Notes from the visit. The customer is a specialist maker of warehouse trucks that sells through dealers. They want a driverless pallet truck with two forks, for workshops and small warehouses that cannot spare anyone to push loads about. They expect to sell 200 a year.

It has to pick up 1000 kg on skids, trolleys and pallet stands and carry it clear of the floor. The undersides of their decks are 305 to 370 mm up, with 680 mm free between the legs. The load's centre lies 600 mm from the fork heel, up to 50 mm off the centre line and up to 900 mm high.

Limits are 1650 mm long, 750 mm wide, 700 mm high and 230 kg, because dealers deliver with a small tail lift. Aisles are tight: it must turn within a radius of 1250 mm. Laden, it should reach 0.7 m/s on indoor concrete at 5 to 40 °C, with 1 % slopes and 4 mm steps at floor joints.

The dealers' data sheet promises 48 V, 800 W and 3 hours at a mean draw of 300 W. The docks exist already. Their two contacts stand 76 and 100 mm above the floor on the centre line, with two 24 V pilot contacts at the same heights, 66 mm to one side. They give 8 A, up to 56 V.

People walk in the same aisles, so it must meet ISO 3691-4, with people detected to PL d in both directions of travel. A dealer must be able to change batteries and wheel drives with hand tools.

It is a middle-priced truck: cost matters, but not above reliability. The maker does its own machining, sheet work, welding, coating and assembly, and has regular suppliers for castings, mouldings, profiles, rubber, electronics and drive parts.

## Design

**A tonne beside a small body**

I start with where the tonne goes. With the steered wheels 165 mm behind the nose, the rear wheels at 1110 and the fork heel at 314, the load's centre lies at 914. The nose then takes 1000 × (1110 − 914) / 945 = 207 kg of it. Adding the truck's own 205 kg, centred about 607 behind the nose, gives 316 kg on the nose and 445 kg on each rear wheel. A load 50 mm off centre adds 1000 × 50 / 482 = 104 kg, so the worst rear wheel carries 549 kg. A bought polyurethane tyre, 125 × 70, is rated at 770.

The usual way to lift is a carriage on a mast at the heel. Here it would take 9.81 kN × 0.6 m = 5.9 kN m. With rollers 300 mm apart that is 20 kN a pair, and the mast would stand where the batteries must go. But the lowest deck is at 305, so the tops of the forks may stand 300 mm above the floor. That leaves room for a fixed leg inside each fork, with its own wheel. The fork becomes a hollow shell that rises round the leg, and the load goes almost straight down.

**Keeping two long forks level**

Four hydraulic cylinders would need a pump, and valves to keep them level under an off-centre load. Screws tied by a belt keep each fork level by themselves, and absolute encoders on the two motors keep both forks in step. Each fork gets two 20 × 5 ball screws, 635 mm apart. A 400 W servo with an 8:1 reducer sits on the front one, and a toothed belt turns the rear one.

The worse fork carries 500 + 1000 × 50 / 422 = 618 kg, or 6.3 kN with its shell. The motor gives 1.27 × 8 × 0.9 = 9.1 N m, which on a 5 mm lead at 87 % is about 9.9 kN. The stroke of 80 mm takes 2.6 s. With the load home at the heel, each screw carries at most 3.3 kN of its rated 15.2. It hangs in tension from a double-row bearing, so the load cannot buckle it. Ball screws run back: if the belt parts, the rear screw sees up to 3.1 kN × 5 mm / 2π = 2.5 N m, so it has its own 3.2 N m brake.

Side forces go through two 25 mm chromed rods per jack, sliding in bushes in an aluminium block. A U-shaped steel bar joins the rods round the drive, and the shell is screwed to it from above. The shell is stainless, with a 5 mm top and 2 mm skirts 275 mm deep. Acetal pads leave it 1 mm of play each side of the leg.

The leg is a folded 3 mm S355 channel, 170 wide and 120 high. Its worst section is at the front jack, where the holes take much of the top. The payload bends it there with about 0.61 kN m, and 19 cm³ of section leaves about 32 MPa.

**Four driven wheels on three points**

Allowing 3.5 % for rolling and 1 % for the slope, the laden truck needs 1205 × 9.81 × 0.045 = 532 N. A 200 W servo on a 25:1 reducer gives 0.64 × 25 × 0.9 = 14 N m. Four of them on 125 mm wheels pull 0.9 kN at 120 rpm, or 0.78 m/s, and make up the 800 W.

Two 400 W motors in the legs, with free castors at the nose, would pull as hard. But castors swing round when the truck reverses out of a stand, and push the nose sideways when the forks have only 36 mm on each side. So the nose pair is driven and steered. It needs no steering motor: running against each other 198 mm apart, the two wheels give 224 N × 0.198 m = 44 N m about the swivel. At 90 degrees the truck turns about the middle of its rear axle.

The nose pair sits in a rocker that tilts 3 degrees each way, about 10 mm across the track. The truck therefore stands on three points and all wheels keep their load. A steel fork carries the rocker under a crossed roller bearing, which hangs from a 15 mm aluminium deck. Dowels carry that deck in the chassis; its screws only clamp.

Every hub runs on two 6205 bearings on a hollow spindle. A loose keyed shaft drives it through a cap, so the reducers' shafts and bearings carry no wheel load.

**Three hours, and a short stop**

Three hours at 300 W is 900 Wh. Lead-acid should be only half emptied, so it needs 1800 Wh. At 35 Wh/kg that is 51 kg, and the truck would weigh 242 kg. Four LiFePO4 blocks of 12.8 V, 30 Ah hold 1536 Wh in 14.4 kg. They stand two high on each side of the swivel.

For people I use three PL d laser scanners: one in the tip of each leg, looking out 100 mm above the floor, and one on the deck. A controlled stop at 1.2 m/s² asks 1205 × 1.2 × 0.0625 / 4 = 23 N m a wheel, against a peak of 32. It takes 0.26 m plus reaction, within a 600 mm protective field. The spring brakes then hold.

**Two hundred a year**

This volume does not repay moulds or press tools. Frames are laser cut, folded and welded from S355, then powder coated; the body's covers are brushed 304. Welding pulls holes out of place, so the seats of reducers, spindles and pivot pins are bored or reamed afterwards. Hubs, jack blocks and steering deck are machined from 6061; spindles, shafts, drive caps and guide rods from 42CrMo4. The charging block is acetal with brass bars. Motors, reducers, screws, bearings, scanners, drivers and safety controller are bought. The control board is our own.

Nothing electrical rides on the forks, so only the four cables to the nose motors flex. The steering hub grips them, and a free arch above it takes the twist. Leg cables pass the jacks through tunnels in the blocks.

Assembly runs from the coated chassis to leg drives, jacks, the complete steering module from above, electronics, batteries, fork shells, covers and finally the charging block. For a battery, the dealer takes off charging block, nose cover, side cover and a corner bumper. For a leg drive he jacks the truck up, takes off the fork shell, undoes four M8 and lowers the drive out.

**Against the note**

- Payload 1000 kg: met at the offset asked. With its centre 900 mm high, the nose lifts at 9.81 × (205 × 0.5 + 1000 × 0.196) / (900 + 41) = 3.1 m/s²; all four brakes give 1.7. Sideways, on its three points, the truck tips at 9.81 × (178 − 41) / 781 = 1.7 m/s²; a turn asks at most 0.78² / (2 × 0.945) = 0.3.
- Decks at 305 to 370: met on a level floor, but tightly. The forks are at 300 lowered and 380 raised, so the highest deck is carried only 10 mm clear. A 4 mm joint leaves 6 of that, and 1 mm under the lowest deck on entry; the sag of tyres, legs and forks under load must still be worked out and taken off the 6.
- 680 mm opening: met, 608 over the forks.
- Size: met, 1493 × 676 × 633 mm of 1650 × 750 × 700. Mass: met by estimate, 205 kg of 230.
- Turning: met, √(1110² + 180²) = 1125 mm of 1250.
- Speed: met, 0.78 m/s against 0.7. The slope rests on my rolling figure and is to be tested.
- 4 mm steps: missed from a standstill. The rear wheels need 8.7 kN × 22 mm = 192 N m and get about 124. Rolling at 0.3 m/s should do; to be tested. Starting against a joint asks 32 × 192 / 124 = 50 N m a wheel at peak, and bigger reducers find no room at the nose, where the wheels pass the partitions by 7 mm. So the computer backs a truck that stopped there off by 1205 × 0.3² / (2 × (900 − 532)) = 0.15 m and takes the joint rolling, but only with the low nose scanner asked for below to watch it.
- 48 V, 800 W, 3 h: met, with 59 % of the charge used.
- Dock: met for the bars, at 76 and 100 mm. The pilot studs stand at the same heights, 66 mm to the right as one faces the nose; the customer must say which side the docks have theirs.
- 5 to 40 °C: to be tested.
- ISO 3691-4: not shown yet. It needs the risk assessment, the performance level of each whole safety function, and the standard's tests of stability, braking and detection.
- People: forks first, PL d scanners, still to be assessed. Nose first it is missed: nothing below the deck scanner's plane is seen. The truck goes that way only at 0.3 m/s, in marked zones, with beacon and sounder on. The deck scanner stands 118 mm behind the nose, where the portal posts lie just outside its field; 20 mm further back they would hide about 5 degrees on each side. A fourth PL d scanner must go low on the nose, clear of the docks; the turning circle leaves it √(1250² − 180²) − 1110 = 127 mm. It would stand out above the charging block, which ends 119 mm up, so its place hangs on the docks' height and depth, which the note doesn't give. Its plane must be low enough to see somebody lying down, and the nose cover must still come off.
- Service: met for batteries and leg drives. The nose drives come out downward with their rocker, with the truck raised; to be tested. Cost: not costed; suppliers' prices at 200 a year and our own shop hours must be added up before release.

There are two more weak spots. The forks cannot be lowered by hand, as the release switch opens only the wheel brakes. That stays open: the lift screws need a hand crank, and their brakes a release. A nose-first crash at full speed, which the safety controller is there to prevent, would bring 371 J; the corner bumpers yield at an estimated 11 kN, so they would give 34 mm and reach a battery. Plate stout enough to stop the truck in the 8 mm before the battery tray finds no room there, so the limit of 0.3 m/s nose first must be proved to PL d. It leaves 1205 × 0.3² / 2 = 54 J, or about 5 mm; to be tested. A tall load left 100 mm off the heel would lift the nose at about 2.1 m/s², close to what the spring brakes give. So the control board lifts only when the heel sensor sees the deck. It looks up from a small welded shelf, 16 mm behind the heel, which gives 9.81 × (205 × 0.5 + 1000 × 0.180) / 941 = 2.9 m/s². Looking out from the rear wall at 390 mm, it could miss a thin deck at 305. It must also have gone dark since the last load, in case dirt lies on it.

The nose scanner is not in the model that follows yet. I hold back its release for it, and until ISO 3691-4 is shown to be met, the nose-first speed limit is proved and the floor joints are tested rolling.

design.py (build123d, millimetres) builds the pieces and their assembly, and ends with product, the parts list, where each made piece names the folder of its shop programs. Its other words: bodies: what moves as one, the first standing still; joins: how the copies of a body hold; joints: a tree, each at 0 in the pose drawn; stops: copies that meet at the end of a range; couples: gears, screws, belts and cables; rolls: how it runs on the floor; cables: drawn only; order: each copy with the way it comes from, and how far; show: about six seconds of the product at work; along: threaded on before the wire is fixed; carries: the load of its use; yearly: how many are made in a year; spec: the ratings, loads, sizes and flows of such a product; drives: what moves each axis; tools: tool points with their payload. Part 1 of 5:

FILE: design.py
"""Driverless pallet truck for 1000 kg. Four driven wheels: a steering pair under the body and one in each leg.
Each fork shell rises round its leg on two ball screw jacks. x across, y from the nose to the fork tips, z up."""
import math
from functools import cache

from build123d import *


# ---- Sheet, plate and threads
SKIN, THIN, SHEET, PLATE, THICK = 1.5, 2, 3, 8, 15
PITCH = {3: 0.5, 4: 0.7, 5: 0.8, 6: 1, 8: 1.25}
CORE = {3: 2.5, 4: 3.3, 5: 4.2, 6: 5, 8: 6.8}
CLEAR = {3: 3.4, 4: 4.5, 5: 5.5, 6: 6.6, 8: 9}
CLINCH = {4: (5.4, 7.9, 2), 5: (6.4, 8.7, 2), 6: (8.7, 11, 4)}  # self-clinching nuts: hole, body across, body high
CLINCH_SHANK_L = 0.9
LEAD_IN, HEAD_SINK = 0.5, 0.5
EDGE_BREAK = 0.3  # brushed onto the large sheets that a hand meets; with edge=0 their functions give them as cut
SIDES = (1, -1)

# ---- Body
SKIRT_Z, DECK_Z, BACK_Y = 20, 530, 312
NOSE_X, SEAM, NOSE_R, BACK_FLANGE = 180, 1, 4.5, 25
HALF_W, CORNER_Y, SIDE_Y, CORNER_R = 338, 50, 208, 2
STEP_X, STEP_Y, REAR_Y = 307, 233, 290
CHAMFER = math.atan2(CORNER_Y, HALF_W - NOSE_X)
UNDER_DECK = DECK_Z - SKIN
NOSE_SCREW_X, NOSE_SCREW_Z = 163, 113
BACK_SCREW_X, BACK_SCREW_Z = 120, 514
SIDE_SCREW_Y, SIDE_SCREW_Z = 265, (200, 440)
COVER_HOLE = 7  # lets the covers be set to an even seam
CONTROL_Y, CONTROL_WINDOW = 260, 34  # the controls stand in the left recess, clear of the load
CONTROL_Z = (330, 385, 480, 280, 238)  # isolator, reset, antenna, brake release switch, service socket
STRIP_X, STRIP_LAP, STRIP_H = 152, 24, 496
GRILLE_X, GRILLE_Y, GRILLE_R, GRILLE_SLOT, GRILLE_SPOKE = 229, 112, (14, 23, 32), 5, 5
GAUGE_X, GAUGE_Y, GAUGE_PITCH, GAUGE_HOLE = -288, 66, 9, 4
LIGHT_Z, LIGHT_H, LIGHT_FRONT, LIGHT_Y = 99, 25, 95, 97
LENS_T, LENS_EAR, LENS_GAP = 7.5, 12, 1.3
VENTS = ((145, 130, 8, 4), (143, 84, 10, 5))  # middle y, middle z, columns, rows
VENT_D, VENT_PITCH = 3.5, 5.8
CHARGE_W, CHARGE_H, CHARGE_Z, CHARGE_T, CHARGE_CORNER = 210, 62, 88, 8, 8
CHARGE_BOSS = (152, 44, 8)
BAR_L, BAR_H, BAR_T, BAR_PITCH, BAR_PROUD, BAR_R = 102, 15, 12, 24, 3, 3
BAR_CHAMFER, CHARGE_SCREW_X, PILOT_X, PILOT_HEAD = 1, 91, 66, 7
PILOT_L, SLEEVE_D, SLEEVE_HOLE = 20, 8, 8.2
CHARGE_PLUG, CHARGE_PLUG_X, CHARGE_PLUG_EAR, CHARGE_PLUG_THREAD = (30, 14, 13), -59, 13, 10
BAR_SCREW_X, BAR_THREAD, BAR_POCKET = 35, 8.5, (BAR_L + 0.3, BAR_H + 0.3, BAR_R + 0.15)

# ---- Sensor portal
LIDAR_Y, LIDAR_D, LIDAR_TOP, LIDAR_WINDOW = 118, 66, 592, 70  # so far forward, its 270 degrees pass the portal's posts
SCANNER, SCANNER_PITCH, SCANNER_THREAD = (80, 80, 95), 56, 8  # a PL d safety scanner, on the deck and in each toe
LIDAR_BASE_H = 30
PORTAL_Y, PORTAL_X, PORTAL_GAP, PORTAL_Z, PORTAL_BAND = (200, 264), (76, 102), 46, 604, 21
POST_H = PORTAL_Z - SHEET - DECK_Z
POST_SCREW_X, BUTTON_X, BUTTON_Y = 58, 68, 238
PANEL_HOLE = 22.3  # IEC 60947-5-1, 22 mm control devices
CANOPY_X, CANOPY_Y, WING_L, WING_ANGLE, WING_Y = 33, (55, 256), 24, 42, (135, 185)
CANOPY_T, CANOPY_TAIL = 4, (43, 212)
CANOPY_SCREWS = [(s * 18, 220) for s in SIDES]

# ---- Forks. They lift a skid, trolley or pallet stand by its deck, 305 to 370 above the floor; a EUR pallet rides on such a stand
FORK_X, FORK_W, FORK_Z, FORK_T = 211, 186, 300, 5
HEEL_Y, HEEL_OUTER_Y, TAPER_Y, TIP_Y, TIP_W, TIP_R = 314, 293, 1392, 1482, 138, 10
OPENING_Y, OPENING_W, OPENING_R = (1412, 1462), 84, 8
JACK_Y, FORK_SCREW_X, FORK_SCREW_Y = (607, 1242), 65, 58
STROKE, RIB_H, RIB_PITCH = 80, 35, 150
SKIRT_H = FORK_Z - FORK_T - SKIRT_Z

# ---- Chassis
FLOOR_Z, LEG_W, LEG_Z, LEG_Y = 22, 170, 142, (245, 1370)
WALL_X, FLANGE_X, WALL_TOP = 146, 178, 523
BEAM_X, BEAM_Y, BEAM_Z, FINGER_GAP = FORK_X - LEG_W / 2, 400, 136, 25
TOW_EYE, TOW_EYE_R, TOW_HOLE = (395, 166), 30, 28
REAR_FACE, FLANK_X, FLANK_Y = BACK_Y - SKIN, STEP_X - SKIN, 238
SCANNER_Y, SCANNER_Z, SCANNER_BASE_H, SCAN_Z, SCANNER_SPINE = 1427, 33, 48, 100, (30, 14)
TOE_GAP, TOE_Z, TOE_WINDOW, TOE_WRAP = 8, 200, (SCAN_Z - 15, SCAN_Z + 15), 22
MOUNT_W, MOUNT_SCREW_X = 112, 48
LOOM_X, LOOM_Z, LOOM_HOLE = 137, 172, 36
GROMMET_HOLE, SMALL_HOLE = 25, 14
GROMMETS = {SMALL_HOLE: (10, 17), GROMMET_HOLE: (21, 30), LOOM_HOLE: (32, 41)}  # bore, lip
LIMIT_GROMMET_Y, MOTOR_GROMMET_Y = 460, 845
POWER_HOLE, LINK_HOLE, SIGNAL_HOLE = (36, 470), (280, 224), (215, 455)  # y, z in the partitions
PAD_Y, PAD_Z, PAD_SIZE, PAD_PITCH = (440, 1340), 120, (50, 24, 5), 28
SENSOR_HOLE, LOAD_SENSOR_Y, LOAD_SENSOR_Z, LOAD_LEAD_Z = 12.3, 1424, 215, 165
HEEL_SENSOR, HEEL_SENSOR_Y, HEEL_SENSOR_Z, HEEL_SENSOR_PITCH, HEEL_SENSOR_THREAD = (40, 16, 12), 330, 240, 28, 7  # it looks up, and sees even a thin deck
HEEL_SHELF, HEEL_LEAD = (60, 32), (52, 234)  # the lead's x, z in the rear wall
ANGLE, BUMPER_Z, BUMPER_Y, BUMPER_HOLE = 20, 140, (24, 46), (-130, 30)
CORNER_T, CORNER_BEND, CORNER_H, CORNER_DEPTH, CORNER_PLAY = 5, 8, 154, 14.5, 0.5  # the corner bumpers pass behind the lights
CORNER_Z, CORNER_TAB, CORNER_TAB_H = FLOOR_Z + CORNER_H / 2, (141, 20), 60
CORNER_TAIL_Y, CORNER_TAIL_H, CORNER_SCREW_Y, CORNER_PITCH = (242, 285), 74, 270, 24
BATTERY, TRAY_Y, TRAY_Z = (125, 165, 175), 145, (44, 256)
POLE_Y, POLE, POLE_BOLT_Z = 62, (3, 14, 14), 8
BATTERY_PAD, BATTERY_PAD_R, BATTERY_PAD_Z, PAD_SQUEEZED = (110, 25, 10), 5, 60, 7
TRAY_L, STRAP_Z = BATTERY[0] + PAD_SQUEEZED, BATTERY[2] + PAD_SQUEEZED
TRAY_W, TRAY_CHEEK, TRAY_LIP, TRAY_LIP_W, STRAP_W, STRAP_SCREW_Z = 173, 60, 20, 50, 25, -13
FAN, FAN_T, FAN_PITCH, FAN_Z = 80, 25, 71.5, 500
SHELF_Z, SHELF_Y, SHELF_FOOT, SHELF_SCREW_Y, SHELF_SCREW_Z = LIDAR_TOP - SCANNER[2], (94, 150), 462, (104, 140), 473

# ---- Gear motors: 60 frame, pilot 50, bolt circle 70, shaft 14 with DIN 6885 key
FRAME, PILOT, PILOT_H, BOLT_CIRCLE, SHAFT_D = 60, 50, 3, 70, 14
INPUT_FACE, WHEEL_MOTOR_L, LIFT_MOTOR_L, PLUG_BACK, PLUG_X, PLUG_H = 92, 125, 145, 40, 13, 18
WHEEL_RATIO, LIFT_RATIO = 25, 8
KEY_W, KEY_DEPTH, KEY_LONG, KEY_SHORT = 5, 3, 25, 16
KEYWAY_TO = SHAFT_D / 2 + 2.3

# ---- Wheels, along the axle from the reducer's face
WHEEL_D, HUB_D, HUB_GRIP, WHEEL_AT = 125, 100, 0.2, (12, 62)
AXLE_Z, AXLE_Y, LEG_DRIVE_X, NOSE_DRIVE_X = WHEEL_D / 2, 1110, 194, 62
WHEEL_BEARING, BEARING_AT = (25, 52, 15), 22  # 6205
JOURNAL_D, HUB_BORE = WHEEL_BEARING[0] - 0.02, WHEEL_BEARING[1] - 0.02  # N7 for the turning outer rings; the tyre's grip closes it by 0.03 more
WHEEL_MID, SEAT_END = (BEARING_AT + k * WHEEL_BEARING[2] for k in (1, 2))
WIDER = 20  # a leg's load wheel is so much wider than a nose wheel, between its two bearings
SPACER_BORE, SPACER_D = 45, 51.8
CAP_SHIM = (42, 51.9, 0.5)  # picked so that the cap nips the outer rings by 0.05 to 0.15
CAP_START = SEAT_END + CAP_SHIM[2]
SPINDLE_FLANGE, SPINDLE_FACE, SPINDLE_SHOULDER, SPINDLE_END, SPINDLE_BORE = 80, 16, 31, 56, 19
CLIP_GROOVE, CLIP_GROOVE_W = 23.9, 1.3  # DIN 471, 25 mm
HUB_BACK_AT, HUB_RECESS, HUB_LIP_AT, HUB_LIP, HUB_FACE = 10, 86, 20, 44, WHEEL_AT[1]
CAP_D, CAP_T, CAP_BOSS, CAP_END, CAP_CIRCLE, CAP_FLOOR, CAP_THREAD = 104, 5, 24, 76, 66, 57, 13
DRIVE_SHAFT_D, DRIVE_SHAFT_START, KEYS_AT = 16, -40, (-19.5, 66)
BRACKET_W, BRACKET_L, BRACKET_SCREW = 154, 152, (62, 50)
BRACKET_Z = LEG_Z - SHEET - PLATE
DOWEL_D, DOWEL_L, DOWEL_HOLE = 6, 12, 6.4

# ---- Steering
STEER_Y, STEER_RANGE, ROCK_RANGE = 165, 90, 3
ROCKER_Y, ROCKER_TOP, ROCK_STOP_R, ROCK_STOP_HOLE = 46, 108, 34, 16.6
PIN_D, PIN_L, PIN_FLANGE, PIN_FLANGE_T, PIN_CIRCLE = 20, 22, 46, 5, 34
BUSH_D, BUSH_L, BUSH_FLANGE, BUSH_FLANGE_T, SHIM = 23, 11.5, 30, 1.5, 1  # shims are picked to leave 0.1 of play a side
STEER_LEG_Y = ROCKER_Y + PLATE + BUSH_FLANGE_T + SHIM + 0.1
STEER_T, STEER_W, STEER_EYE = 10, 100, 28
CROWN_Z, CROWN_T = 343, THICK
STEER_RIB, STEER_RIB_Z = 23, 114
SLEW, SLEW_CIRCLES = (55, 120, 15), (65, 105)  # crossed roller bearing RU85
STEER_HUB_FLANGE, STEER_HUB_T, STEER_TUBE, STEER_BORE, STEER_HUB_L = 78, 4, 42, 32, 58
SLEW_Z = CROWN_Z + STEER_HUB_T
BOARD_DECK_Z, BOARD_DECK_Y, DECK_X, DECK_PILOT, DECK_SEAT = 375, (85, 295), WALL_X - SHIM, 2, SLEW[1] + 0.05
DECK_RELIEF, DECK_HOLE, DECK_SCREW_Y, DECK_THREAD = 92, 48, (130, 195, 260), 20
DECK_DOWEL, DECK_DOWEL_Y = (8, 20), [STEER_Y - s * 65 for s in SIDES]  # the dowels carry the nose, 2.7 kN each at most; the screws only clamp
STOP_R, STOP_D, STOP_L, STOP_SEAT = 72, 10, 24, 10
STOP_ANGLE = STEER_RANGE + 2 * math.degrees(math.asin(STOP_D / 2 / STOP_R))
ENCODER_D, ENCODER_H, ENCODER_EAR = 80, 18, 46
GRIP_L, GRIP_COLLAR, GRIP_PITCH, GRIP_SQUEEZE = 20, (38, 3), 10.5, 0.6
P_CLIP_D, P_CLIP_W, P_CLIP_T, P_CLIP_LINER, P_CLIP_SCREW, P_CLIP_X, P_CLIP_THREAD = 16, 12, 0.8, 1.5, 16, -40, 12  # DIN 3016
P_CLIP_RISE, P_CLIP_LEGS = P_CLIP_D / 2 + P_CLIP_LINER + P_CLIP_T, 2 * P_CLIP_T + 0.2

# ---- Jacks
BLOCK, BLOCK_R, BLOCK_THREAD, RETAINER_THREAD = (156, 64, 45), 6, 15, 9
BLOCK_TOP = LEG_Z + BLOCK[2]
ROD_X, ROD_D, ROD_HEAD, ROD_SEAT, ROD_PLAY = 55, 25, 32, 3, 0.04
YOKE_SOCKET, ROD_SOCKET, ROD_SCREW_SEAT = ROD_D + 0.2, ROD_HEAD + 0.2, (16, 5)
GUIDE_BUSH = (25, 28, 20)
JACK_BEARING = (15, 35, 15.9)  # 3202
NUT_ROOM, NUT_ROOM_H, SCREW_ROOM = 38, 25, 28
TUNNEL_X, TUNNEL_W, TUNNEL_H = 30, 17, 24  # the plugs of motors and sensors pass
GREASE_ANGLE, GREASE_THREAD, GREASE_REACH, GREASE_HOLE = 22.5, 8, 35, 20  # the ball nut's port, DIN 69051-5; a gun reaches it through skirt and leg at full lift
SCREW_D, SCREW_LEAD, SCREW_Z, NUT_D, NUT_L, NUT_FLANGE, NUT_FLANGE_D, NUT_CIRCLE = 20, 5, (28, 271), 36, 51, 10, 58, 47
TAB_T, TAB_W, TAB_R = 1, 4, 6  # MB2
YOKE_Z = LEG_Z - SHEET - STROKE - THICK
GREASE_Z = YOKE_Z - NUT_FLANGE / 2
YOKE_R, YOKE_END_R, FLAG_W, FLAG_Y, FLAG_T = 32, 19, 20, -42, 4
LIFT_BAR_Z, LIFT_BAR_X, LIFT_BAR_Y = FORK_Z - FORK_T - THICK, (34, 76), (48, 69)
FLOATING_NUT = (8.8, 12.2, 5.3)  # hole, body across, body high
ROD_Z = YOKE_Z + THICK - ROD_SEAT
ROD_L, ROD_SLIDE = LIFT_BAR_Z + ROD_SEAT - ROD_Z, BLOCK_TOP - ROD_Z
PULLEY_Z, PULLEY_D, PULLEY_TEETH, BELT_Z, BELT_W, BELT_T = 194, 46.6, 30, 204.5, 15, 1.7  # HTD 5M
IDLER_X, IDLER_Y, IDLER_Z, IDLER_BEARING, IDLER_POST = 11, 719, 202, (12, 32, 10), 16  # 6201
IDLER_THREADS, IDLER_FOOT, IDLER_BOLTS, IDLER_TRAVEL = (16, 11), (38, 68), [(0, s * 24) for s in SIDES], 16
LIFT_DRIVE_Z, JACK_KEYS_Z = 229, (208, 249)
BRAKE_D, BRAKE_H = 72, 46
STAY_W, STAY_BOLTS, STAY_THREAD, STAY_SPACER = 74, [(s * 29, 34) for s in SIDES], 14, 10  # in the block's front face
LIMIT_W, LIMIT_FOOT_Y, LIMIT_BOLTS = 40, -110, [(s * 10, -96) for s in SIDES]
LIMIT_Y, LIMIT_TRAVEL = -72, 4
LIMIT_Z = [YOKE_Z + FLAG_T / 2 + lift for lift in (0, STROKE)]  # the yoke's flag holds each sensor on through the last 2 mm, right up to the stop
BELLY_FORE, BELLY_AFT, BELLY_FLANGE, BELLY_SCREW, BELLY_GAP = (-167, -98), 36, 19, (60, 11.5), 1

# ---- Electrics
PANEL_W, PANEL_Z, PANEL_Y, PANEL_T, PANEL_SCREW = 286, (205, 510), 48, 6, (134, 130)
GUARD_POST, GUARD_Z, GUARD_FLANGE = 40, (200, 516), 19
PANEL_MID = sum(PANEL_Z) / 2
DRIVER, DRIVER_X, DRIVER_Z, DRIVER_SCREW = (83, 123, 25), (86, 0, -86), 277, (36.5, 56)
RAIL_Z, RAIL_L, RAIL_H, RAIL_SCREW, RAIL_POLES = 408, 216, 38, 114, 16
ROW_Z, ROW_H, ROW_SCREW, FUSE_X, CONTACTOR_X, BLADE_X, CONVERTER_X = 475, 40, 25, 98, (63, 22), -26, -88
BLADE_WAYS, BLADE_PITCH = 4, 13
BUS_HOLE, NOSE_LEAD_HOLE = (108, 362), (0, 366)
SADDLE, SADDLE_SCREW, SADDLE_Y = (36, 16, 12), 26, 226
BATTERY_WIRE, CHARGE_LEAD, MOTOR_LEAD, ENCODER_LEAD, BUS_LEAD, SENSOR_LEAD, THIN_LEAD = 6, 6, 7, 6, 5, 4, 3
BOARD, BOARD_R, BOARD_AT, BOARD_SCREW, STANDOFF_H = (90, 130, 1.6), 3, (95, 220), (40, 60), 8
COMPUTER, COMPUTER_AT, COMPUTER_SCREW = (90, 110, 38), (-97, 215), (38, 60)
SAFETY, SAFETY_AT, SAFETY_SCREW = (90, 45, 115), (0, 260), (38, 30)
PLUGS = {"supply": (-38, -46), "encoder": (-38, -32), "left fan": (-38, -18), "gauge": (-38, -6), "left light": (-38, 7), "computer": (-38, 22), "beacon": (-38, 44),
         "contactors": (-20, -58), "drivers": (8, -58), "heel": (25, -58), "right fan": (38, -18), "sounder": (38, -5), "right light": (38, 8), "brakes": (38, 30),
         "safety": (-19.5, 58), "release": (2, 58), "precharge": (24, 58)}


def ring(diameter, count, start=0):
    """Points evenly spaced on a bolt circle."""
    return [(diameter / 2 * math.cos(a), diameter / 2 * math.sin(a)) for a in (math.radians(start + 360 * k / count) for k in range(count))]


def four(x, y, about=(0, 0)):
    return [(about[0] + i * x, about[1] + j * y) for j in SIDES for i in SIDES]


FLANGE_BOLTS = ring(BOLT_CIRCLE, 4, 45)
CAP_BOLTS = ring(CAP_CIRCLE, 4, 45)
PIN_BOLTS = ring(PIN_CIRCLE, 3, 30)
INNER_BOLTS, OUTER_BOLTS = ring(SLEW_CIRCLES[0], 8, 22.5), ring(SLEW_CIRCLES[1], 8, 22.5)
YOKE_THREADS = ring(NUT_CIRCLE, 8)  # the nut's six screws fit any way round, so that each port can face its hole
NUT_BOLTS = [p for k, p in enumerate(YOKE_THREADS) if k % 4 != 2]
BLOCK_BOLTS, BLOCK_DOWELS, RETAINER_BOLTS = four(66, 24), [(s * 48, s * 24) for s in SIDES], four(18, 18)
RODS = [(s * ROD_X, 0) for s in SIDES]
BRACKET_BOLTS, BRACKET_DOWELS = four(*BRACKET_SCREW), [(s * BRACKET_SCREW[0], 0) for s in SIDES]
BAR_BOLTS = four(FORK_SCREW_X, FORK_SCREW_Y)
BELLY_BOLTS = [[(s * BELLY_SCREW[0], y) for y in (fore - BELLY_SCREW[1], BELLY_AFT + BELLY_SCREW[1]) for s in SIDES] for fore in BELLY_FORE]
LEG_BELLY_BOLTS = [(x, y + s * v) for y, s, bolts in zip(JACK_Y, SIDES, BELLY_BOLTS) for x, v in bolts]
SCANNER_BOLTS, MOUNT_BOLTS = four(SCANNER_PITCH / 2, SCANNER_PITCH / 2), [(s * MOUNT_SCREW_X, SCAN_Z) for s in SIDES]
FORK_BOLTS = [p for y in JACK_Y for p in four(FORK_SCREW_X, FORK_SCREW_Y, (0, y))]
STOP_PINS = [(s * STOP_R * math.sin(math.radians(STOP_ANGLE)), -STOP_R * math.cos(math.radians(STOP_ANGLE))) for s in SIDES]
ENCODER_BOLTS = [(0, s * ENCODER_EAR) for s in SIDES]
BOARD_BOLTS, COMPUTER_BOLTS, SAFETY_BOLTS = four(*BOARD_SCREW, BOARD_AT), four(*COMPUTER_SCREW, COMPUTER_AT), four(*SAFETY_SCREW, SAFETY_AT)
PANEL_HOLES = [(s * BUS_HOLE[0], BUS_HOLE[1]) for s in SIDES]
PANEL_BOLTS = four(*PANEL_SCREW, (0, PANEL_MID))
UNIT_BOLTS = ([p for x in DRIVER_X for p in four(*DRIVER_SCREW, (x, DRIVER_Z))] + [(s * RAIL_SCREW, RAIL_Z) for s in SIDES]
              + [(x, ROW_Z + s * ROW_SCREW) for x in (FUSE_X, *CONTACTOR_X, BLADE_X, CONVERTER_X) for s in SIDES])
CHARGE_BOLTS, BAR_SCREWS = four(CHARGE_SCREW_X, BAR_PITCH / 2), four(BAR_SCREW_X, BAR_PITCH / 2)
TERMINALS, CHARGE_PLUG_BOLTS = BAR_SCREWS[::2], [(CHARGE_PLUG_X, s * CHARGE_PLUG_EAR) for s in SIDES]
PILOTS = [(PILOT_X, s * BAR_PITCH / 2) for s in SIDES]
PAD_HOLES = [(s * PAD_PITCH / 2, 0) for s in SIDES]
PAD_BOLTS = [(y + u, PAD_Z) for y in PAD_Y for u, _ in PAD_HOLES]
FAN_BOLTS = four(FAN_PITCH / 2, FAN_PITCH / 2)
HEEL_BOLTS = [(s * HEEL_SENSOR_PITCH / 2, 0) for s in SIDES]
CORNER_BOLTS = [(CORNER_SCREW_Y, CORNER_Z + k * CORNER_PITCH) for k in (-1, 0, 1)]
UP, DOWN, AFT, FORE = (0, 0, 1), (0, 0, -1), (0, 1, 0), (0, -1, 0)
ON_FLOOR = (Align.CENTER, Align.CENTER, Align.MIN)


# ---------------------------------------------------------------- Features
def level(z):
    return Plane.XY.offset(z)


def front(y):
    """The x-z plane at y, seen from the nose."""
    return Plane.XZ.offset(-y)


def side(x):
    """The y-z plane at x, seen from the right."""
    return Plane.YZ.offset(x)


def folded(plane, corners, thickness, radius=None):
    """Section of a folded sheet. One face runs through the corners, the metal lies to its left; radius is inside the bends."""
    radius = radius or thickness
    points = [Vector(*p) for p in corners]
    ways = [(b - a).normalized() for a, b in zip(points, points[1:])]
    lefts = [Vector(-w.Y, w.X) for w in ways]
    edges, ends = [], []
    for depth in (0, thickness):
        start = here = points[0] + lefts[0] * depth
        for k, corner in enumerate(points[1:-1]):
            turn = math.atan2(ways[k].cross(ways[k + 1]).Z, ways[k].dot(ways[k + 1]))
            reach = radius + thickness if turn > 0 else -radius
            centre = corner - ways[k] * (reach * math.tan(turn / 2)) + lefts[k] * reach
            arc = [centre - n * (reach - depth) for n in (lefts[k], (lefts[k] + lefts[k + 1]).normalized(), lefts[k + 1])]
            edges += [Edge.make_line(here, arc[0]), Edge.make_three_point_arc(*arc)]
            here = arc[2]
        end = points[-1] + lefts[-1] * depth
        edges.append(Edge.make_line(here, end))
        ends.append((start, end))
    edges += [Edge.make_line(a, b) for a, b in zip(*ends)]
    with BuildSketch(plane) as section:
        add(Face(Wire(edges)))
    return section.sketch


def outline(plane, corners):
    """A polygon; a corner given as (u, v, r) is rounded."""
    area = sum(a[0] * b[1] - a[1] * b[0] for a, b in zip(corners, [*corners[1:], corners[0]]))
    with BuildSketch(plane) as shape:
        Polygon(*[c[:2] for c in corners][::1 if area > 0 else -1], align=None)
        for corner in (c for c in corners if len(c) == 3):
            fillet(shape.vertices().sort_by_distance(corner[:2])[0], corner[2])
    return shape.sketch


def lozenge(plane, circles):
    """The outline of a belt drawn anticlockwise round circles (u, v, r)."""
    touch = []
    for (u, v, r), (u2, v2, r2) in zip(circles, [*circles[1:], circles[0]]):
        touch.append(math.atan2(v2 - v, u2 - u) - math.acos((r - r2) / math.hypot(u2 - u, v2 - v)))
    on = lambda c, a: (c[0] + c[2] * math.cos(a), c[1] + c[2] * math.sin(a))
    with BuildSketch(plane) as shape:
        with BuildLine():
            for k, circle in enumerate(circles):
                sweep_angle = (touch[k] - touch[k - 1]) % math.tau
                ThreePointArc(on(circle, touch[k - 1]), on(circle, touch[k - 1] + sweep_angle / 2), on(circle, touch[k]))
                Line(on(circle, touch[k]), on(circles[(k + 1) % len(circles)], touch[k]))
        make_face()
    return shape.sketch


def discs(plane, points, diameter):
    with BuildSketch(plane) as shape:
        with Locations(*points):
            Circle(diameter / 2)
    return shape.sketch


def panes(plane, points, width, height, radius=0):
    with BuildSketch(plane) as shape:
        with Locations(*points):
            RectangleRounded(width, height, radius) if radius else Rectangle(width, height)
    return shape.sketch


def slots(plane, points, length, width, angle=0):
    with BuildSketch(plane) as shape:
        with Locations(*points):
            SlotOverall(length, width, rotation=angle)
    return shape.sketch


def cut(sketch, depth):
    """Sinks the sketch into the piece, against its plane's normal."""
    extrude(sketch, amount=-depth, mode=Mode.SUBTRACT)


def holes(plane, points, diameter, depth):
    cut(discs(plane, points, diameter), depth)


def tapped(plane, points, size, depth):
    """Blind threads, drilled two and a half pitches deeper."""
    holes(plane, points, size, depth)
    holes(plane, points, CORE[size], depth + 2.5 * PITCH[size])


def clinch_holes(plane, points, size, depth):
    holes(plane, points, CLINCH[size][0], depth)


def countersunk(plane, points, size, depth, sunk=0):
    """Holes for ISO 10642 heads, which lie so far under the face."""
    with Locations(plane), Locations(*points):
        CounterSinkHole(CLEAR[size] / 2, 1.12 * size + sunk, depth, 90)


def break_edges(sheet, thickness, size, rims=False):
    """Chamfers the outline and the windows of a sheet on both faces, and with rims its round holes too."""
    def sharp(edge):
        one, other = (face.normal_at(edge @ 0.5) for face in faces[edge])
        return one.get_angle(other) > 45

    if size:
        faces = {}
        for face in sheet.faces():
            for edge in face.edges():
                faces.setdefault(edge, []).append(face)
        through = lambda edge: edge.geom_type == GeomType.LINE and math.isclose(edge.length, thickness, abs_tol=0.01)
        chamfer([edge for edge in faces if len(faces[edge]) == 2 and (rims or not edge.is_closed) and not through(edge) and sharp(edge)], size)


def turned(profile, mode=Mode.ADD):
    """Revolves (diameter, z) corners about z; a third number chamfers the corner."""
    corners = [Vector(p[0] / 2, p[1]) for p in profile]
    points = []
    for k, corner in enumerate(corners):
        neighbours = corners[k - 1], corners[(k + 1) % len(corners)]
        points += [corner + (n - corner).normalized() * profile[k][2] for n in neighbours] if len(profile[k]) == 3 else [corner]
    revolve(outline(Plane.XZ, [(p.X, p.Y) for p in points]), Axis.Z, mode=mode)


def shaft_keyway(z, length):
    cut(slots(side(SHAFT_D / 2), [(0, z)], length, KEY_W, 90), KEY_DEPTH)


def hub_keyway(top, depth):
    cut(panes(level(top), [(KEYWAY_TO / 2, 0)], KEYWAY_TO, KEY_W), depth)


def scan_window(root, corner, z, height, thickness):
    """Opens a toe or fork nose from its foot at z, round both corners; root and corner are the ends of its right flank."""
    along = (Vector(corner) - Vector(root)).normalized()
    cut(panes(front(corner[1] - TOE_WRAP / 2), [(0, z)], 2 * root[0], 2 * height), TOE_WRAP)
    for s in SIDES:
        flank = Plane((s * corner[0], corner[1], z), x_dir=(s * along.X, along.Y, 0), z_dir=(s * along.Y, -along.X, 0))
        cut(panes(flank, [(0, 0)], 2 * TOE_WRAP, 2 * height, 8), thickness)


def grease_holes(x):
    """The y at which the lines of a leg's two grease nipples cross a wall so far from its middle."""
    return [y - s * x * math.tan(math.radians(GREASE_ANGLE)) for y, s in zip(JACK_Y, SIDES)]


def on_chamfer(before, depth=0):
    """A point of the right corner face, so far before the corner and so deep under the surface."""
    return (HALF_W - before * math.cos(CHAMFER) - depth * math.sin(CHAMFER), CORNER_Y - before * math.sin(CHAMFER) + depth * math.cos(CHAMFER))


def in_corner(depth):
    return HALF_W - depth, CORNER_Y + depth * math.tan((math.pi / 2 - CHAMFER) / 2)


CHAMFER_L = math.hypot(HALF_W - NOSE_X, CORNER_Y)
SIDE_PLAN = [on_chamfer(CHAMFER_L - SEAM), (HALF_W, CORNER_Y), (HALF_W, SIDE_Y), (STEP_X, STEP_Y), (STEP_X, REAR_Y)]


# ---------------------------------------------------------------- Covers
def charge_window(y, depth):
    cut(panes(front(y), [(0, CHARGE_Z)], CHARGE_BOSS[0] + 0.6, CHARGE_BOSS[1] + 0.6, 6), depth)


def make_nose_cover(edge=EDGE_BREAK):
    with BuildPart() as cover:
        section = [(BACK_Y, DECK_Z - BACK_FLANGE), (BACK_Y, DECK_Z), (0, DECK_Z), (0, SKIRT_Z)]
        extrude(folded(side(0), section, SKIN, NOSE_R), amount=NOSE_X, both=True)
        cut(panes(level(DECK_Z), [(0, LIDAR_Y)], LIDAR_WINDOW, LIDAR_WINDOW, 3), SKIN)
        holes(level(DECK_Z), [(s * BUTTON_X, BUTTON_Y) for s in SIDES], SMALL_HOLE, SKIN)  # leads of stop button and beacon
        charge_window(0, SKIN)
        holes(front(0), [(x, CHARGE_Z + z) for x, z in CHARGE_BOLTS], COVER_HOLE, SKIN)
        holes(front(0), [(s * NOSE_SCREW_X, NOSE_SCREW_Z) for s in SIDES], COVER_HOLE, SKIN)
        holes(front(REAR_FACE), [(s * BACK_SCREW_X, BACK_SCREW_Z) for s in SIDES], COVER_HOLE, SKIN)
        break_edges(cover, SKIN, edge)
    return cover.part


@cache
def make_right_side_wall(edge=EDGE_BREAK):
    with BuildPart() as wall:
        extrude(folded(level(SKIRT_Z), SIDE_PLAN, SKIN, CORNER_R), amount=UNDER_DECK - SKIRT_Z, dir=UP)
        window = [on_chamfer(LIGHT_FRONT, -5), in_corner(-5), (HALF_W + 5, LIGHT_Y), (HALF_W - 8, LIGHT_Y), on_chamfer(LIGHT_FRONT, 8)]
        extrude(outline(level(LIGHT_Z), window), amount=LIGHT_H / 2 + 0.4, both=True, mode=Mode.SUBTRACT)
        with BuildSketch(side(HALF_W)):
            for y, z, columns, rows in VENTS:
                with Locations((y, z)), GridLocations(VENT_PITCH, VENT_PITCH, columns, rows):
                    Circle(VENT_D / 2)
        extrude(amount=-SKIN, mode=Mode.SUBTRACT)
        holes(side(STEP_X), [(SIDE_SCREW_Y, z) for z in SIDE_SCREW_Z], COVER_HOLE, SKIN)
        break_edges(wall, SKIN, edge, rims=True)
    return wall.part


def make_left_side_wall(edge=EDGE_BREAK):
    with BuildPart() as wall:
        add(make_right_side_wall(edge=0))
        mirror(about=Plane.YZ, mode=Mode.REPLACE)
        holes(side(-FLANK_X), [(CONTROL_Y, z) for z in CONTROL_Z], CONTROL_WINDOW, SKIN)
        break_edges(wall, SKIN, edge, rims=True)
    return wall.part


@cache
def make_right_side_top(edge=EDGE_BREAK):
    radii = [(), (CORNER_R + SKIN,), (CORNER_R + SKIN,), (CORNER_R,), (1,)]
    with BuildPart() as top:
        extrude(outline(level(UNDER_DECK), [(*p, *r) for p, r in zip(SIDE_PLAN, radii)] + [(SIDE_PLAN[0][0], BACK_Y)]), amount=SKIN)
        with BuildSketch(level(DECK_Z)):  # fan grille
            for radius in GRILLE_R:
                spoke = math.degrees((GRILLE_SPOKE + GRILLE_SLOT) / radius)
                for quarter in range(4):
                    with BuildLine(mode=Mode.PRIVATE):
                        path = CenterArc((GRILLE_X, GRILLE_Y), radius, 90 * quarter + spoke / 2, 90 - spoke)
                    SlotArc(path, GRILLE_SLOT)
        extrude(amount=-SKIN, mode=Mode.SUBTRACT)
        break_edges(top, SKIN, edge)
    return top.part


def make_left_side_top(edge=EDGE_BREAK):
    with BuildPart() as top:
        add(make_right_side_top(edge=0))
        mirror(about=Plane.YZ, mode=Mode.REPLACE)
        holes(level(DECK_Z), [(GAUGE_X + (k - 1.5) * GAUGE_PITCH, GAUGE_Y) for k in range(4)], GAUGE_HOLE, SKIN)
        break_edges(top, SKIN, edge)
    return top.part


STRIP_Z = (SKIRT_Z + WALL_TOP) / 2


def make_seam_strip():
    """Backs the seam and carries the side cover's front edge on the nose screws; either way up"""
    bend = NOSE_X - SKIN * math.tan(CHAMFER / 2), SKIN
    with BuildPart() as strip:
        extrude(folded(level(0), [(STRIP_X, SKIN), bend, on_chamfer(CHAMFER_L - STRIP_LAP, SKIN)], SKIN), amount=STRIP_H / 2, both=True)
        holes(front(SKIN), [(NOSE_SCREW_X, s * (STRIP_Z - NOSE_SCREW_Z)) for s in SIDES], COVER_HOLE, SKIN)
    return strip.part


def make_light_lens():
    seat, start, end = SKIN + 0.1, LIGHT_FRONT - LENS_GAP, LIGHT_Y - LENS_GAP
    with BuildPart() as lens:
        extrude(outline(level(0), [
            on_chamfer(start), (HALF_W, CORNER_Y, CORNER_R + SKIN), (HALF_W, end), (HALF_W - seat, end), (HALF_W - seat, end + LENS_EAR),
            (HALF_W - LENS_T, end + LENS_EAR), (*in_corner(LENS_T), 3), on_chamfer(start + LENS_EAR, LENS_T),
            on_chamfer(start + LENS_EAR, seat), on_chamfer(start, seat)]), amount=LIGHT_H / 2, both=True)
    return lens.part


def make_charge_plate():
    """Insulator of the charging bars: its back lies on z = 0, its boss passes through the nose cover and the bumper."""
    with BuildPart() as plate:
        with BuildSketch() as face:
            Rectangle(CHARGE_W, CHARGE_H)
            chamfer(face.vertices(), CHARGE_CORNER)
        extrude(amount=CHARGE_T)
        extrude(panes(level(0), [(0, 0)], *CHARGE_BOSS[:2], 6), amount=-CHARGE_BOSS[2])
        cut(panes(level(CHARGE_T), [(0, s * BAR_PITCH / 2) for s in SIDES], *BAR_POCKET), BAR_T - BAR_PROUD)
        holes(level(CHARGE_T), CHARGE_BOLTS, CLEAR[4], CHARGE_T)
        for points, diameter in ((TERMINALS, SLEEVE_HOLE), (BAR_SCREWS[1::2], CLEAR[5]), (PILOTS, CLEAR[4])):
            holes(level(CHARGE_T), points, diameter, CHARGE_T + CHARGE_BOSS[2])
        tapped(level(-CHARGE_BOSS[2]).reverse(), CHARGE_PLUG_BOLTS, 4, CHARGE_PLUG_THREAD)
    return plate.part


def make_contact_bar():
    with BuildPart() as bar:
        extrude(panes(level(0), [(0, 0)], BAR_L, BAR_H, BAR_R), amount=BAR_T)
        chamfer(bar.edges().group_by(Axis.Z)[-1], BAR_CHAMFER)
        tapped(Plane.XY.reverse(), [(s * BAR_SCREW_X, 0) for s in SIDES], 5, BAR_THREAD)
    return bar.part


def make_portal_post():
    plan = [(PORTAL_GAP, PORTAL_Y[0]), (PORTAL_X[0], PORTAL_Y[0]), (PORTAL_X[1], PORTAL_Y[1]), (PORTAL_GAP, PORTAL_Y[1])]
    with BuildPart() as post:
        extrude(folded(level(0), plan, THIN), amount=POST_H / 2, both=True)
        holes(front(PORTAL_Y[0]), [(POST_SCREW_X, 0)], CLEAR[4], THIN)
    return post.part


def make_post_cover():
    inside = PORTAL_Y[0] + THIN
    with BuildPart() as cover:
        plan = [(PORTAL_GAP, PORTAL_Y[1] - SHEET - 1), (PORTAL_GAP, inside), (BUTTON_X, inside)]
        extrude(folded(level(0), plan, THIN), amount=POST_H / 2 - 1, both=True)
        clinch_holes(front(inside), [(POST_SCREW_X, 0)], 4, THIN)
    return cover.part


def make_portal_top():
    band, root = PORTAL_GAP - SHEET, PORTAL_Y[1] - 2 * SHEET - 1
    right = [(PORTAL_X[0], PORTAL_Y[0], 2 * THIN), (PORTAL_X[1], PORTAL_Y[1], 2 * THIN), (PORTAL_GAP, PORTAL_Y[1]), (PORTAL_GAP, root)]
    with BuildPart() as top:
        extrude(outline(level(PORTAL_Z), right + [(-p[0], *p[1:]) for p in right[::-1]]), amount=-SHEET)
        extrude(folded(side(0), [(PORTAL_Y[1], PORTAL_Z - PORTAL_BAND), (PORTAL_Y[1], PORTAL_Z), (root, PORTAL_Z)], SHEET), amount=band, both=True)
        holes(level(PORTAL_Z), [(s * BUTTON_X, BUTTON_Y) for s in SIDES], PANEL_HOLE, SHEET)
        holes(level(PORTAL_Z), CANOPY_SCREWS, CLEAR[4], SHEET)
    return top.part


def make_canopy():
    """Guards the lidar from above; its top lies on z = 0."""
    out, drop = math.cos(math.radians(WING_ANGLE)), math.sin(math.radians(WING_ANGLE))
    tip = CANOPY_X + WING_L * out, -WING_L * drop
    with BuildPart() as canopy:
        extrude(folded(front(CANOPY_Y[0]), [tip, (CANOPY_X, 0), (-CANOPY_X, 0), (-tip[0], tip[1])], CANOPY_T), amount=WING_Y[1] - CANOPY_Y[0], dir=AFT)
        neck = CANOPY_X - 3.5
        tail = [(neck, WING_Y[1]), (neck, WING_Y[1] + CANOPY_T), (*CANOPY_TAIL, 10), (CANOPY_TAIL[0], CANOPY_Y[1], 4)]
        extrude(outline(level(0), tail + [(-p[0], *p[1:]) for p in tail[::-1]]), amount=-CANOPY_T)
        for s in SIDES:
            wing = Plane((s * CANOPY_X, 0, 0), x_dir=(out, 0, -s * drop), z_dir=(s * drop, 0, out))
            cut(outline(wing, [(s * WING_L, WING_Y[0]), (s * WING_L, WING_Y[1]), (s * 12, WING_Y[1])]), CANOPY_T)
        holes(level(0), CANOPY_SCREWS, 4, CANOPY_T)
    return canopy.part


# ---------------------------------------------------------------- Fork shells
FORK_TIP = [(FORK_W / 2, TAPER_Y), (TIP_W / 2, TIP_Y), (-TIP_W / 2, TIP_Y), (-FORK_W / 2, TAPER_Y)]
SKIRT_END = TAPER_Y - 0.6
PLUG_Y = grease_holes((FORK_W - THIN) / 2)


@cache
def make_right_fork_plate(edge=EDGE_BREAK):
    heel = [(-FORK_W / 2, HEEL_Y), (NOSE_X - FORK_X, HEEL_Y), (FORK_W / 2, HEEL_OUTER_Y)]
    with BuildPart() as plate:
        extrude(outline(level(0), heel + [FORK_TIP[0], (*FORK_TIP[1], TIP_R), (*FORK_TIP[2], TIP_R), FORK_TIP[3]]), amount=-FORK_T)
        cut(outline(level(0), [(0, OPENING_Y[1], OPENING_R), *[(s * OPENING_W / 2, OPENING_Y[0], OPENING_R) for s in SIDES]]), FORK_T)
        countersunk(level(0), FORK_BOLTS, 6, FORK_T)
        break_edges(plate, FORK_T, edge)
    return plate.part


def make_left_fork_plate(edge=EDGE_BREAK):
    with BuildPart() as plate:
        add(make_right_fork_plate(edge=0))
        mirror(about=Plane.YZ, mode=Mode.REPLACE)
        break_edges(plate, FORK_T, edge)
    return plate.part


def skirt(start):
    with BuildPart() as sheet:
        extrude(panes(side(0), [((start + SKIRT_END) / 2, SKIRT_H / 2)], SKIRT_END - start, SKIRT_H), amount=THIN / 2, both=True)
    return sheet.part


def make_inner_skirt(edge=EDGE_BREAK):
    with BuildPart() as sheet:
        add(skirt(HEEL_Y))
        cut(panes(side(THIN / 2), [(HEEL_Y, 0)], 2 * (BEAM_Y + 4 - HEEL_Y), 2 * (BEAM_Z + FINGER_GAP - SKIRT_Z), 5), THIN)  # clears the cross beam
        holes(side(THIN / 2), [(y, GREASE_Z - SKIRT_Z) for y in PLUG_Y], GREASE_HOLE, THIN)  # for the grease gun
        break_edges(sheet, THIN, edge)
    return sheet.part


def make_outer_skirt(edge=EDGE_BREAK):
    with BuildPart() as sheet:
        add(skirt(HEEL_OUTER_Y + 0.5))
        break_edges(sheet, THIN, edge)
    return sheet.part


def make_fork_rib():
    """Carries the plate between the jacks and holds the skirts square"""
    half = FORK_W / 2 - THIN
    right = [(half - 6, 0), (half, -6), (half, -RIB_H - 20), (half - 12, -RIB_H - 20), (half - 32, -RIB_H, 10)]
    with BuildPart() as rib:
        extrude(outline(front(0), right + [(-p[0], *p[1:]) for p in right[::-1]]), amount=SHEET / 2, both=True)
    return rib.part


def make_fork_nose(edge=EDGE_BREAK):
    with BuildPart() as nose:
        extrude(folded(level(0), FORK_TIP, THIN, TIP_R - THIN), amount=SKIRT_H, dir=UP)
        scan_window(*FORK_TIP[:2], 0, TOE_WINDOW[1] - SKIRT_Z, THIN)  # the toe scanner looks out at any lift
        break_edges(nose, THIN, edge)
    return nose.part


# ---------------------------------------------------------------- Chassis
def make_leg(edge=EDGE_BREAK):
    half = LEG_W / 2
    with BuildPart() as leg:
        extrude(folded(front(LEG_Y[0]), [(half, FLOOR_Z), (half, LEG_Z), (-half, LEG_Z), (-half, FLOOR_Z)], SHEET), amount=LEG_Y[1] - LEG_Y[0], dir=AFT)
        top = lambda y: Plane((0, y, LEG_Z))
        for y in JACK_Y:
            holes(top(y), [(0, 0)], NUT_ROOM + 2, SHEET)
            holes(top(y), RODS, ROD_D + 2, SHEET)
            holes(top(y), BLOCK_BOLTS, CLEAR[6], SHEET)
            holes(top(y), BLOCK_DOWELS, DOWEL_HOLE, SHEET)
        clinch_holes(top(JACK_Y[0]), LIMIT_BOLTS, 6, SHEET)
        holes(top(AXLE_Y), BRACKET_BOLTS, CLEAR[8], SHEET)
        holes(top(AXLE_Y), BRACKET_DOWELS, DOWEL_HOLE, SHEET)
        holes(top(0), [(0, LIMIT_GROMMET_Y)], GROMMET_HOLE, SHEET)
        holes(top(0), [(0, MOTOR_GROMMET_Y)], LOOM_HOLE, SHEET)
        clinch_holes(top(0), LEG_BELLY_BOLTS, 4, SHEET)
        clinch_holes(top(IDLER_Y), [(IDLER_X, v) for _, v in IDLER_BOLTS], 6, SHEET)
        clinch_holes(side(half), PAD_BOLTS, 4, LEG_W)
        clinch_holes(side(half), CORNER_BOLTS, 6, LEG_W)
        holes(side(half), [(y, GREASE_Z + STROKE) for y in grease_holes(half - SHEET / 2)], GREASE_HOLE, LEG_W)
        break_edges(leg, SHEET, edge)
    return leg.part

def make_heel_plate():
    half = LEG_W / 2
    with BuildPart() as plate:
        extrude(outline(front(0), [(-half, FLOOR_Z), (half, FLOOR_Z), (half, LEG_Z, 2 * SHEET), (-half, LEG_Z, 2 * SHEET)]), amount=SHEET)
    return plate.part


def make_leg_box():
    """Floor and bulkhead that close the root of a leg, in line with the cross beam."""
    half, under = LEG_W / 2 - SHEET, LEG_Z - SHEET
    with BuildPart() as box:
        extrude(folded(side(0), [(LEG_Y[0], FLOOR_Z), (BEAM_Y, FLOOR_Z), (BEAM_Y, under)], SHEET), amount=half, both=True)
        for s in SIDES:  # clear of the leg's bends; they vent the box
            cut(outline(front(BEAM_Y - SHEET), [(s * half, under), (s * (half - 6), under), (s * half, under - 6)]), SHEET)
    return box.part


def make_cross_beam():
    """With the rear wall it makes a closed box between the legs, which takes the side forces on forks and load wheels."""
    with BuildPart() as beam:
        extrude(folded(side(0), [(REAR_FACE, FLOOR_Z), (BEAM_Y, FLOOR_Z), (BEAM_Y, BEAM_Z), (REAR_FACE, BEAM_Z)], SHEET), amount=BEAM_X, both=True)
    return beam.part


def make_tow_eye():
    """For towing and slinging; it sits astride the cross beam's corner."""
    (y, z), r = TOW_EYE, TOW_EYE_R
    with BuildPart() as eye:
        corners = [(y - r - 25, BEAM_Z), (BEAM_Y, BEAM_Z), (BEAM_Y, BEAM_Z - 60), (BEAM_Y + 10, BEAM_Z - 60), (y + r, BEAM_Z, r), (y + r, z + r, r), (y - r + 5, z + r, r)]
        extrude(outline(side(0), corners), amount=PLATE / 2, both=True)
        holes(side(PLATE / 2), [TOW_EYE], TOW_HOLE, PLATE)
    return eye.part


def make_heel_shelf():
    """Carries the heel sensor, which looks up through it; about the sensor's axis."""
    half, root = HEEL_SHELF[0] / 2, REAR_FACE - HEEL_SENSOR_Y
    end = root + HEEL_SHELF[1]
    with BuildPart() as shelf:
        extrude(outline(level(0), [(-half, root), (half, root), (half, end, 6), (-half, end, 6)]), amount=SHEET)
        holes(level(SHEET), [(0, 0)], SENSOR_HOLE, SHEET)
        holes(level(SHEET), HEEL_BOLTS, CLEAR[3], SHEET)
    return shelf.part


def make_end_plate():
    """Closes the leg and carries the toe scanner and the load sensor."""
    half, neck, reach = LEG_W / 2, 22, LOAD_SENSOR_Y - LEG_Y[1]
    root = LOAD_SENSOR_Z - 20
    right = [(half, FLOOR_Z), (half, LEG_Z, 2 * SHEET), (neck + 15, LEG_Z), (neck, root)]
    with BuildPart() as plate:
        extrude(outline(front(0), right + [(-p[0], *p[1:]) for p in right[::-1]]), amount=-SHEET)
        extrude(folded(side(0), [(reach + 18, LOAD_SENSOR_Z), (0, LOAD_SENSOR_Z), (0, root)], SHEET), amount=neck, both=True)
        clinch_holes(front(0), MOUNT_BOLTS, 4, SHEET)
        holes(front(0), [(0, LOAD_LEAD_Z)], GROMMET_HOLE, SHEET)
        holes(level(LOAD_SENSOR_Z), [(0, reach)], SENSOR_HOLE, SHEET)
    return plate.part


def make_leg_toe():
    """Fills the fork's tip, so that no foot gets under it while it is up."""
    right = [(LEG_W / 2 - 1, LEG_Y[1] + SHEET), (LEG_W / 2 - 1, TAPER_Y + SHEET), (TIP_W / 2 - TOE_GAP, TIP_Y - TOE_GAP)]
    with BuildPart() as toe:
        extrude(folded(level(FLOOR_Z), right + [(-x, y) for x, y in right[::-1]], SHEET), amount=TOE_Z - FLOOR_Z, dir=UP)
        scan_window(*right[1:], FLOOR_Z, TOE_WINDOW[1] - FLOOR_Z, SHEET)
    return toe.part


def make_scanner_mount():
    """Goes into the toe from below, and closes it up to the scanner's window, through which its screws are reached."""
    face, under, tip = LEG_Y[1] + SHEET, SCANNER_Z - SHEET, TIP_Y - TOE_GAP
    with BuildPart() as mount:
        extrude(folded(side(0), [(face, SCAN_Z + 10), (face, under), (tip, under), (tip, TOE_WINDOW[0])], SHEET), amount=MOUNT_W / 2, both=True)
        holes(front(face), MOUNT_BOLTS, CLEAR[4], SHEET)
        holes(Plane((0, SCANNER_Y, SCANNER_Z)), SCANNER_BOLTS, CLEAR[4], SHEET)
    return mount.part


WALL_SLOPE = (BACK_Y - REAR_Y) / (FLANK_X - NOSE_X)


def make_rear_wall(edge=EDGE_BREAK):
    right = [(FLANK_X, FLANK_Y), (FLANK_X, REAR_Y - SKIN), (NOSE_X, REAR_FACE)]
    with BuildPart() as wall:
        extrude(folded(level(LEG_Z), right + [(-x, y) for x, y in right[::-1]], SHEET), amount=UNDER_DECK - LEG_Z, dir=UP)
        extrude(panes(front(REAR_FACE), [(0, (FLOOR_Z + LEG_Z) / 2)], 2 * BEAM_X, LEG_Z - FLOOR_Z), amount=SHEET)  # closes the cross beam
        notch = [(NOSE_X + 8 + s * 10 * WALL_SLOPE, REAR_FACE + s * 10) for s in SIDES]
        cut(outline(level(UNDER_DECK), notch + [(-x, y) for x, y in notch[::-1]]), UNDER_DECK - WALL_TOP)  # clears the nose cover's bend
        inner = front(REAR_FACE - SHEET)
        holes(inner, [(s * LOOM_X, LOOM_Z) for s in SIDES], LOOM_HOLE, SHEET)
        holes(inner, [HEEL_LEAD], GROMMET_HOLE, SHEET)
        for z, diameter in zip(CONTROL_Z, (PANEL_HOLE, PANEL_HOLE, SENSOR_HOLE, PANEL_HOLE, PANEL_HOLE)):
            holes(side(SHEET - FLANK_X), [(CONTROL_Y, z)], diameter, SHEET)
        clinch_holes(inner, [(s * BACK_SCREW_X, BACK_SCREW_Z) for s in SIDES], 5, SHEET)
        clinch_holes(side(FLANK_X), [(SIDE_SCREW_Y, z) for z in SIDE_SCREW_Z], 5, 2 * FLANK_X)
        break_edges(wall, SHEET, edge)
    return wall.part


DECK_SCREW_Z = BOARD_DECK_Z - THICK / 2


@cache
def make_right_partition(edge=EDGE_BREAK):
    face, back, heel, root = 2 * SKIN, REAR_FACE - SHEET, LEG_Y[0] - SHEET, 14
    outer = side(WALL_X + SHEET)
    with BuildPart() as wall:
        extrude(outline(outer, [(root, FLOOR_Z), (heel, FLOOR_Z), (heel, LEG_Z), (back - 10, LEG_Z), (back - 10, LOOM_Z + 30, 5), (back, LOOM_Z + 30),
                                (back, WALL_TOP), (back - 8, UNDER_DECK), (root + 8, UNDER_DECK), (root, WALL_TOP)]), amount=-SHEET)
        extrude(folded(level(FLOOR_Z), [(WALL_X, root), (WALL_X, face), (FLANGE_X, face)], SHEET), amount=WALL_TOP - FLOOR_Z, dir=UP)
        cut(panes(outer, [(TRAY_Y, 162)], 130, 70, 15), SHEET)  # air passes between the bays
        cut(panes(outer, [(225, FAN_Z)], 110, 28, 10), SHEET)  # the fans blow in from the deck, so that no floor dust is drawn up
        cut(panes(outer, [(TRAY_Y, z + STRAP_Z + THIN - SHEET / 2) for z in TRAY_Z], STRAP_W + 1, SHEET), SHEET)
        holes(outer, [POWER_HOLE, LINK_HOLE, SIGNAL_HOLE], GROMMET_HOLE, SHEET)
        cut(panes(outer, [(CORNER_TAB[1] + CORNER_T / 2, CORNER_Z)], CORNER_T + CORNER_PLAY, CORNER_TAB_H + 2 * CORNER_PLAY), SHEET)
        holes(outer, [(y, DECK_SCREW_Z) for y in DECK_SCREW_Y], CLEAR[8], SHEET)
        holes(outer, [(y, DECK_SCREW_Z) for y in DECK_DOWEL_Y], DECK_DOWEL[0], SHEET)
        holes(outer, [(y, SHELF_SCREW_Z) for y in SHELF_SCREW_Y], CLEAR[4], SHEET)
        clinch_holes(outer, [(SADDLE_Y, LOOM_Z + s * SADDLE_SCREW) for s in SIDES], 4, SHEET)
        clinch_holes(front(face), [(NOSE_SCREW_X, NOSE_SCREW_Z)], 5, SHEET)
        break_edges(wall, SHEET, edge)
    return wall.part


def make_left_partition(edge=EDGE_BREAK):
    with BuildPart() as wall:
        add(make_right_partition(edge=0))
        mirror(about=Plane.YZ, mode=Mode.REPLACE)
        break_edges(wall, SHEET, edge)
    return wall.part


ANGLE_SECTION = [(0, 0), (ANGLE, 0), (ANGLE, SHEET), (SHEET, SHEET), (SHEET, ANGLE), (0, ANGLE)]


def make_bumper():
    """Channel right behind the skin; it carries the charging block and takes a knock into the partitions."""
    with BuildPart() as bar:
        extrude(folded(side(0), [(BUMPER_Y[1], BUMPER_Z), (SKIN, BUMPER_Z), (SKIN, FLOOR_Z), (BUMPER_Y[0], FLOOR_Z)], SHEET), amount=WALL_X, both=True)
        charge_window(SKIN, SHEET)
        clinch_holes(front(SKIN), [(x, CHARGE_Z + z) for x, z in CHARGE_BOLTS], 4, SHEET)
        holes(level(BUMPER_Z), [BUMPER_HOLE], GROMMET_HOLE, SHEET)
    return bar.part


def make_corner_bumper(edge=EDGE_BREAK):
    """Runs round a battery bay, from a slot in the partition to the leg, and comes off to change the batteries; either way up."""
    (tab_x, tab_y), tail_x = CORNER_TAB, FORK_X + LEG_W / 2 + CORNER_T
    corner, shoulder = in_corner(CORNER_DEPTH), WALL_X + SHEET + 2 * CORNER_PLAY
    path = [CORNER_TAB, (corner[0] - (corner[1] - tab_y) / math.tan(CHAMFER), tab_y), corner, *[(tail_x, y) for y in CORNER_TAIL_Y]]
    along = (Vector(path[3]) - Vector(corner)).normalized()
    flank = Plane((*path[3], 0), x_dir=along, z_dir=(along.Y, -along.X, 0))
    with BuildPart() as bumper:
        extrude(folded(level(0), path, CORNER_T, CORNER_BEND), amount=CORNER_H / 2, both=True)
        for s in SIDES:
            tail, rim = s * CORNER_TAIL_H / 2, s * CORNER_H / 2
            cut(outline(front(tab_y), [(tab_x, s * CORNER_TAB_H / 2), (shoulder, s * CORNER_TAB_H / 2), (shoulder, rim), (tab_x, rim)]), CORNER_T)
            extrude(outline(flank, [(-60, rim), (-20, tail), (60, tail), (60, rim)]), amount=3 * CORNER_T, both=True, mode=Mode.SUBTRACT)  # passes under the rear wall
        holes(side(tail_x), [(y, z - CORNER_Z) for y, z in CORNER_BOLTS], CLEAR[6], CORNER_T)
        break_edges(bumper, CORNER_T, edge)
    return bumper.part


def make_plate_rail():
    with BuildPart() as rail:
        extrude(outline(level(0), ANGLE_SECTION), amount=(PANEL_Z[1] - PANEL_Z[0]) / 2, both=True)
        clinch_holes(front(0), [(WALL_X - PANEL_SCREW[0], s * PANEL_SCREW[1]) for s in SIDES], 5, SHEET)
    return rail.part


def make_battery_tray():
    """Stands out from the partition along x; the battery rests on z = 0."""
    half, root = TRAY_W / 2, TRAY_L - 4 * THIN
    with BuildPart() as tray:
        extrude(folded(side(0), [(-half, TRAY_CHEEK), (-half, -THIN), (half, -THIN), (half, TRAY_CHEEK)], THIN), amount=root, dir=(1, 0, 0))
        extrude(outline(front(0), [(30, TRAY_CHEEK), (root, 15), (root, TRAY_CHEEK)]), amount=half, both=True, mode=Mode.SUBTRACT)
        extrude(folded(front(0), [(TRAY_L, -TRAY_LIP), (TRAY_L, 0), (root, 0)], THIN), amount=TRAY_LIP_W / 2, both=True)  # a socket reaches the poles beside it
        clinch_holes(side(TRAY_L), [(0, STRAP_SCREW_Z)], 4, THIN)
    return tray.part


def make_battery_strap():
    """Hooks into the partition, and is screwed to the tray's lip."""
    out, top = TRAY_L + THIN, STRAP_Z + THIN
    with BuildPart() as strap:
        extrude(folded(front(0), [(out, -TRAY_LIP), (out, top), (-3 * SHEET, top)], THIN), amount=STRAP_W / 2, both=True)
        holes(side(out), [(0, STRAP_SCREW_Z)], CLEAR[4], THIN)
    return strap.part


def make_battery_pad():
    """Foam, squeezed by 30 % beside and on top of each battery."""
    with BuildPart() as pad:
        extrude(panes(level(0), [(0, 0)], *BATTERY_PAD[:2], BATTERY_PAD_R), amount=BATTERY_PAD[2])
    return pad.part


def make_guide_pad():
    with BuildPart() as pad:
        extrude(panes(level(0), [(0, 0)], *PAD_SIZE[:2], 6), amount=PAD_SIZE[2])
        countersunk(level(PAD_SIZE[2]), PAD_HOLES, 4, PAD_SIZE[2], HEAD_SINK)
    return pad.part


def make_fan_bracket():
    """About the fan's axis; it has the holes for both sides."""
    foot = WALL_X + SHEET - GRILLE_X
    with BuildPart() as bracket:
        extrude(folded(front(0), [(FAN / 2 + 3, 0), (foot, 0), (foot, SHELF_FOOT - FAN_Z)], THIN), amount=FAN / 2 + 4, both=True)
        holes(level(0), [(0, 0)], FAN - 4, THIN)
        clinch_holes(level(0), FAN_BOLTS, 4, THIN)
        holes(side(foot + THIN), [(s * (y - GRILLE_Y), SHELF_SCREW_Z - FAN_Z) for y in SHELF_SCREW_Y for s in SIDES], CLEAR[4], THIN)
    return bracket.part
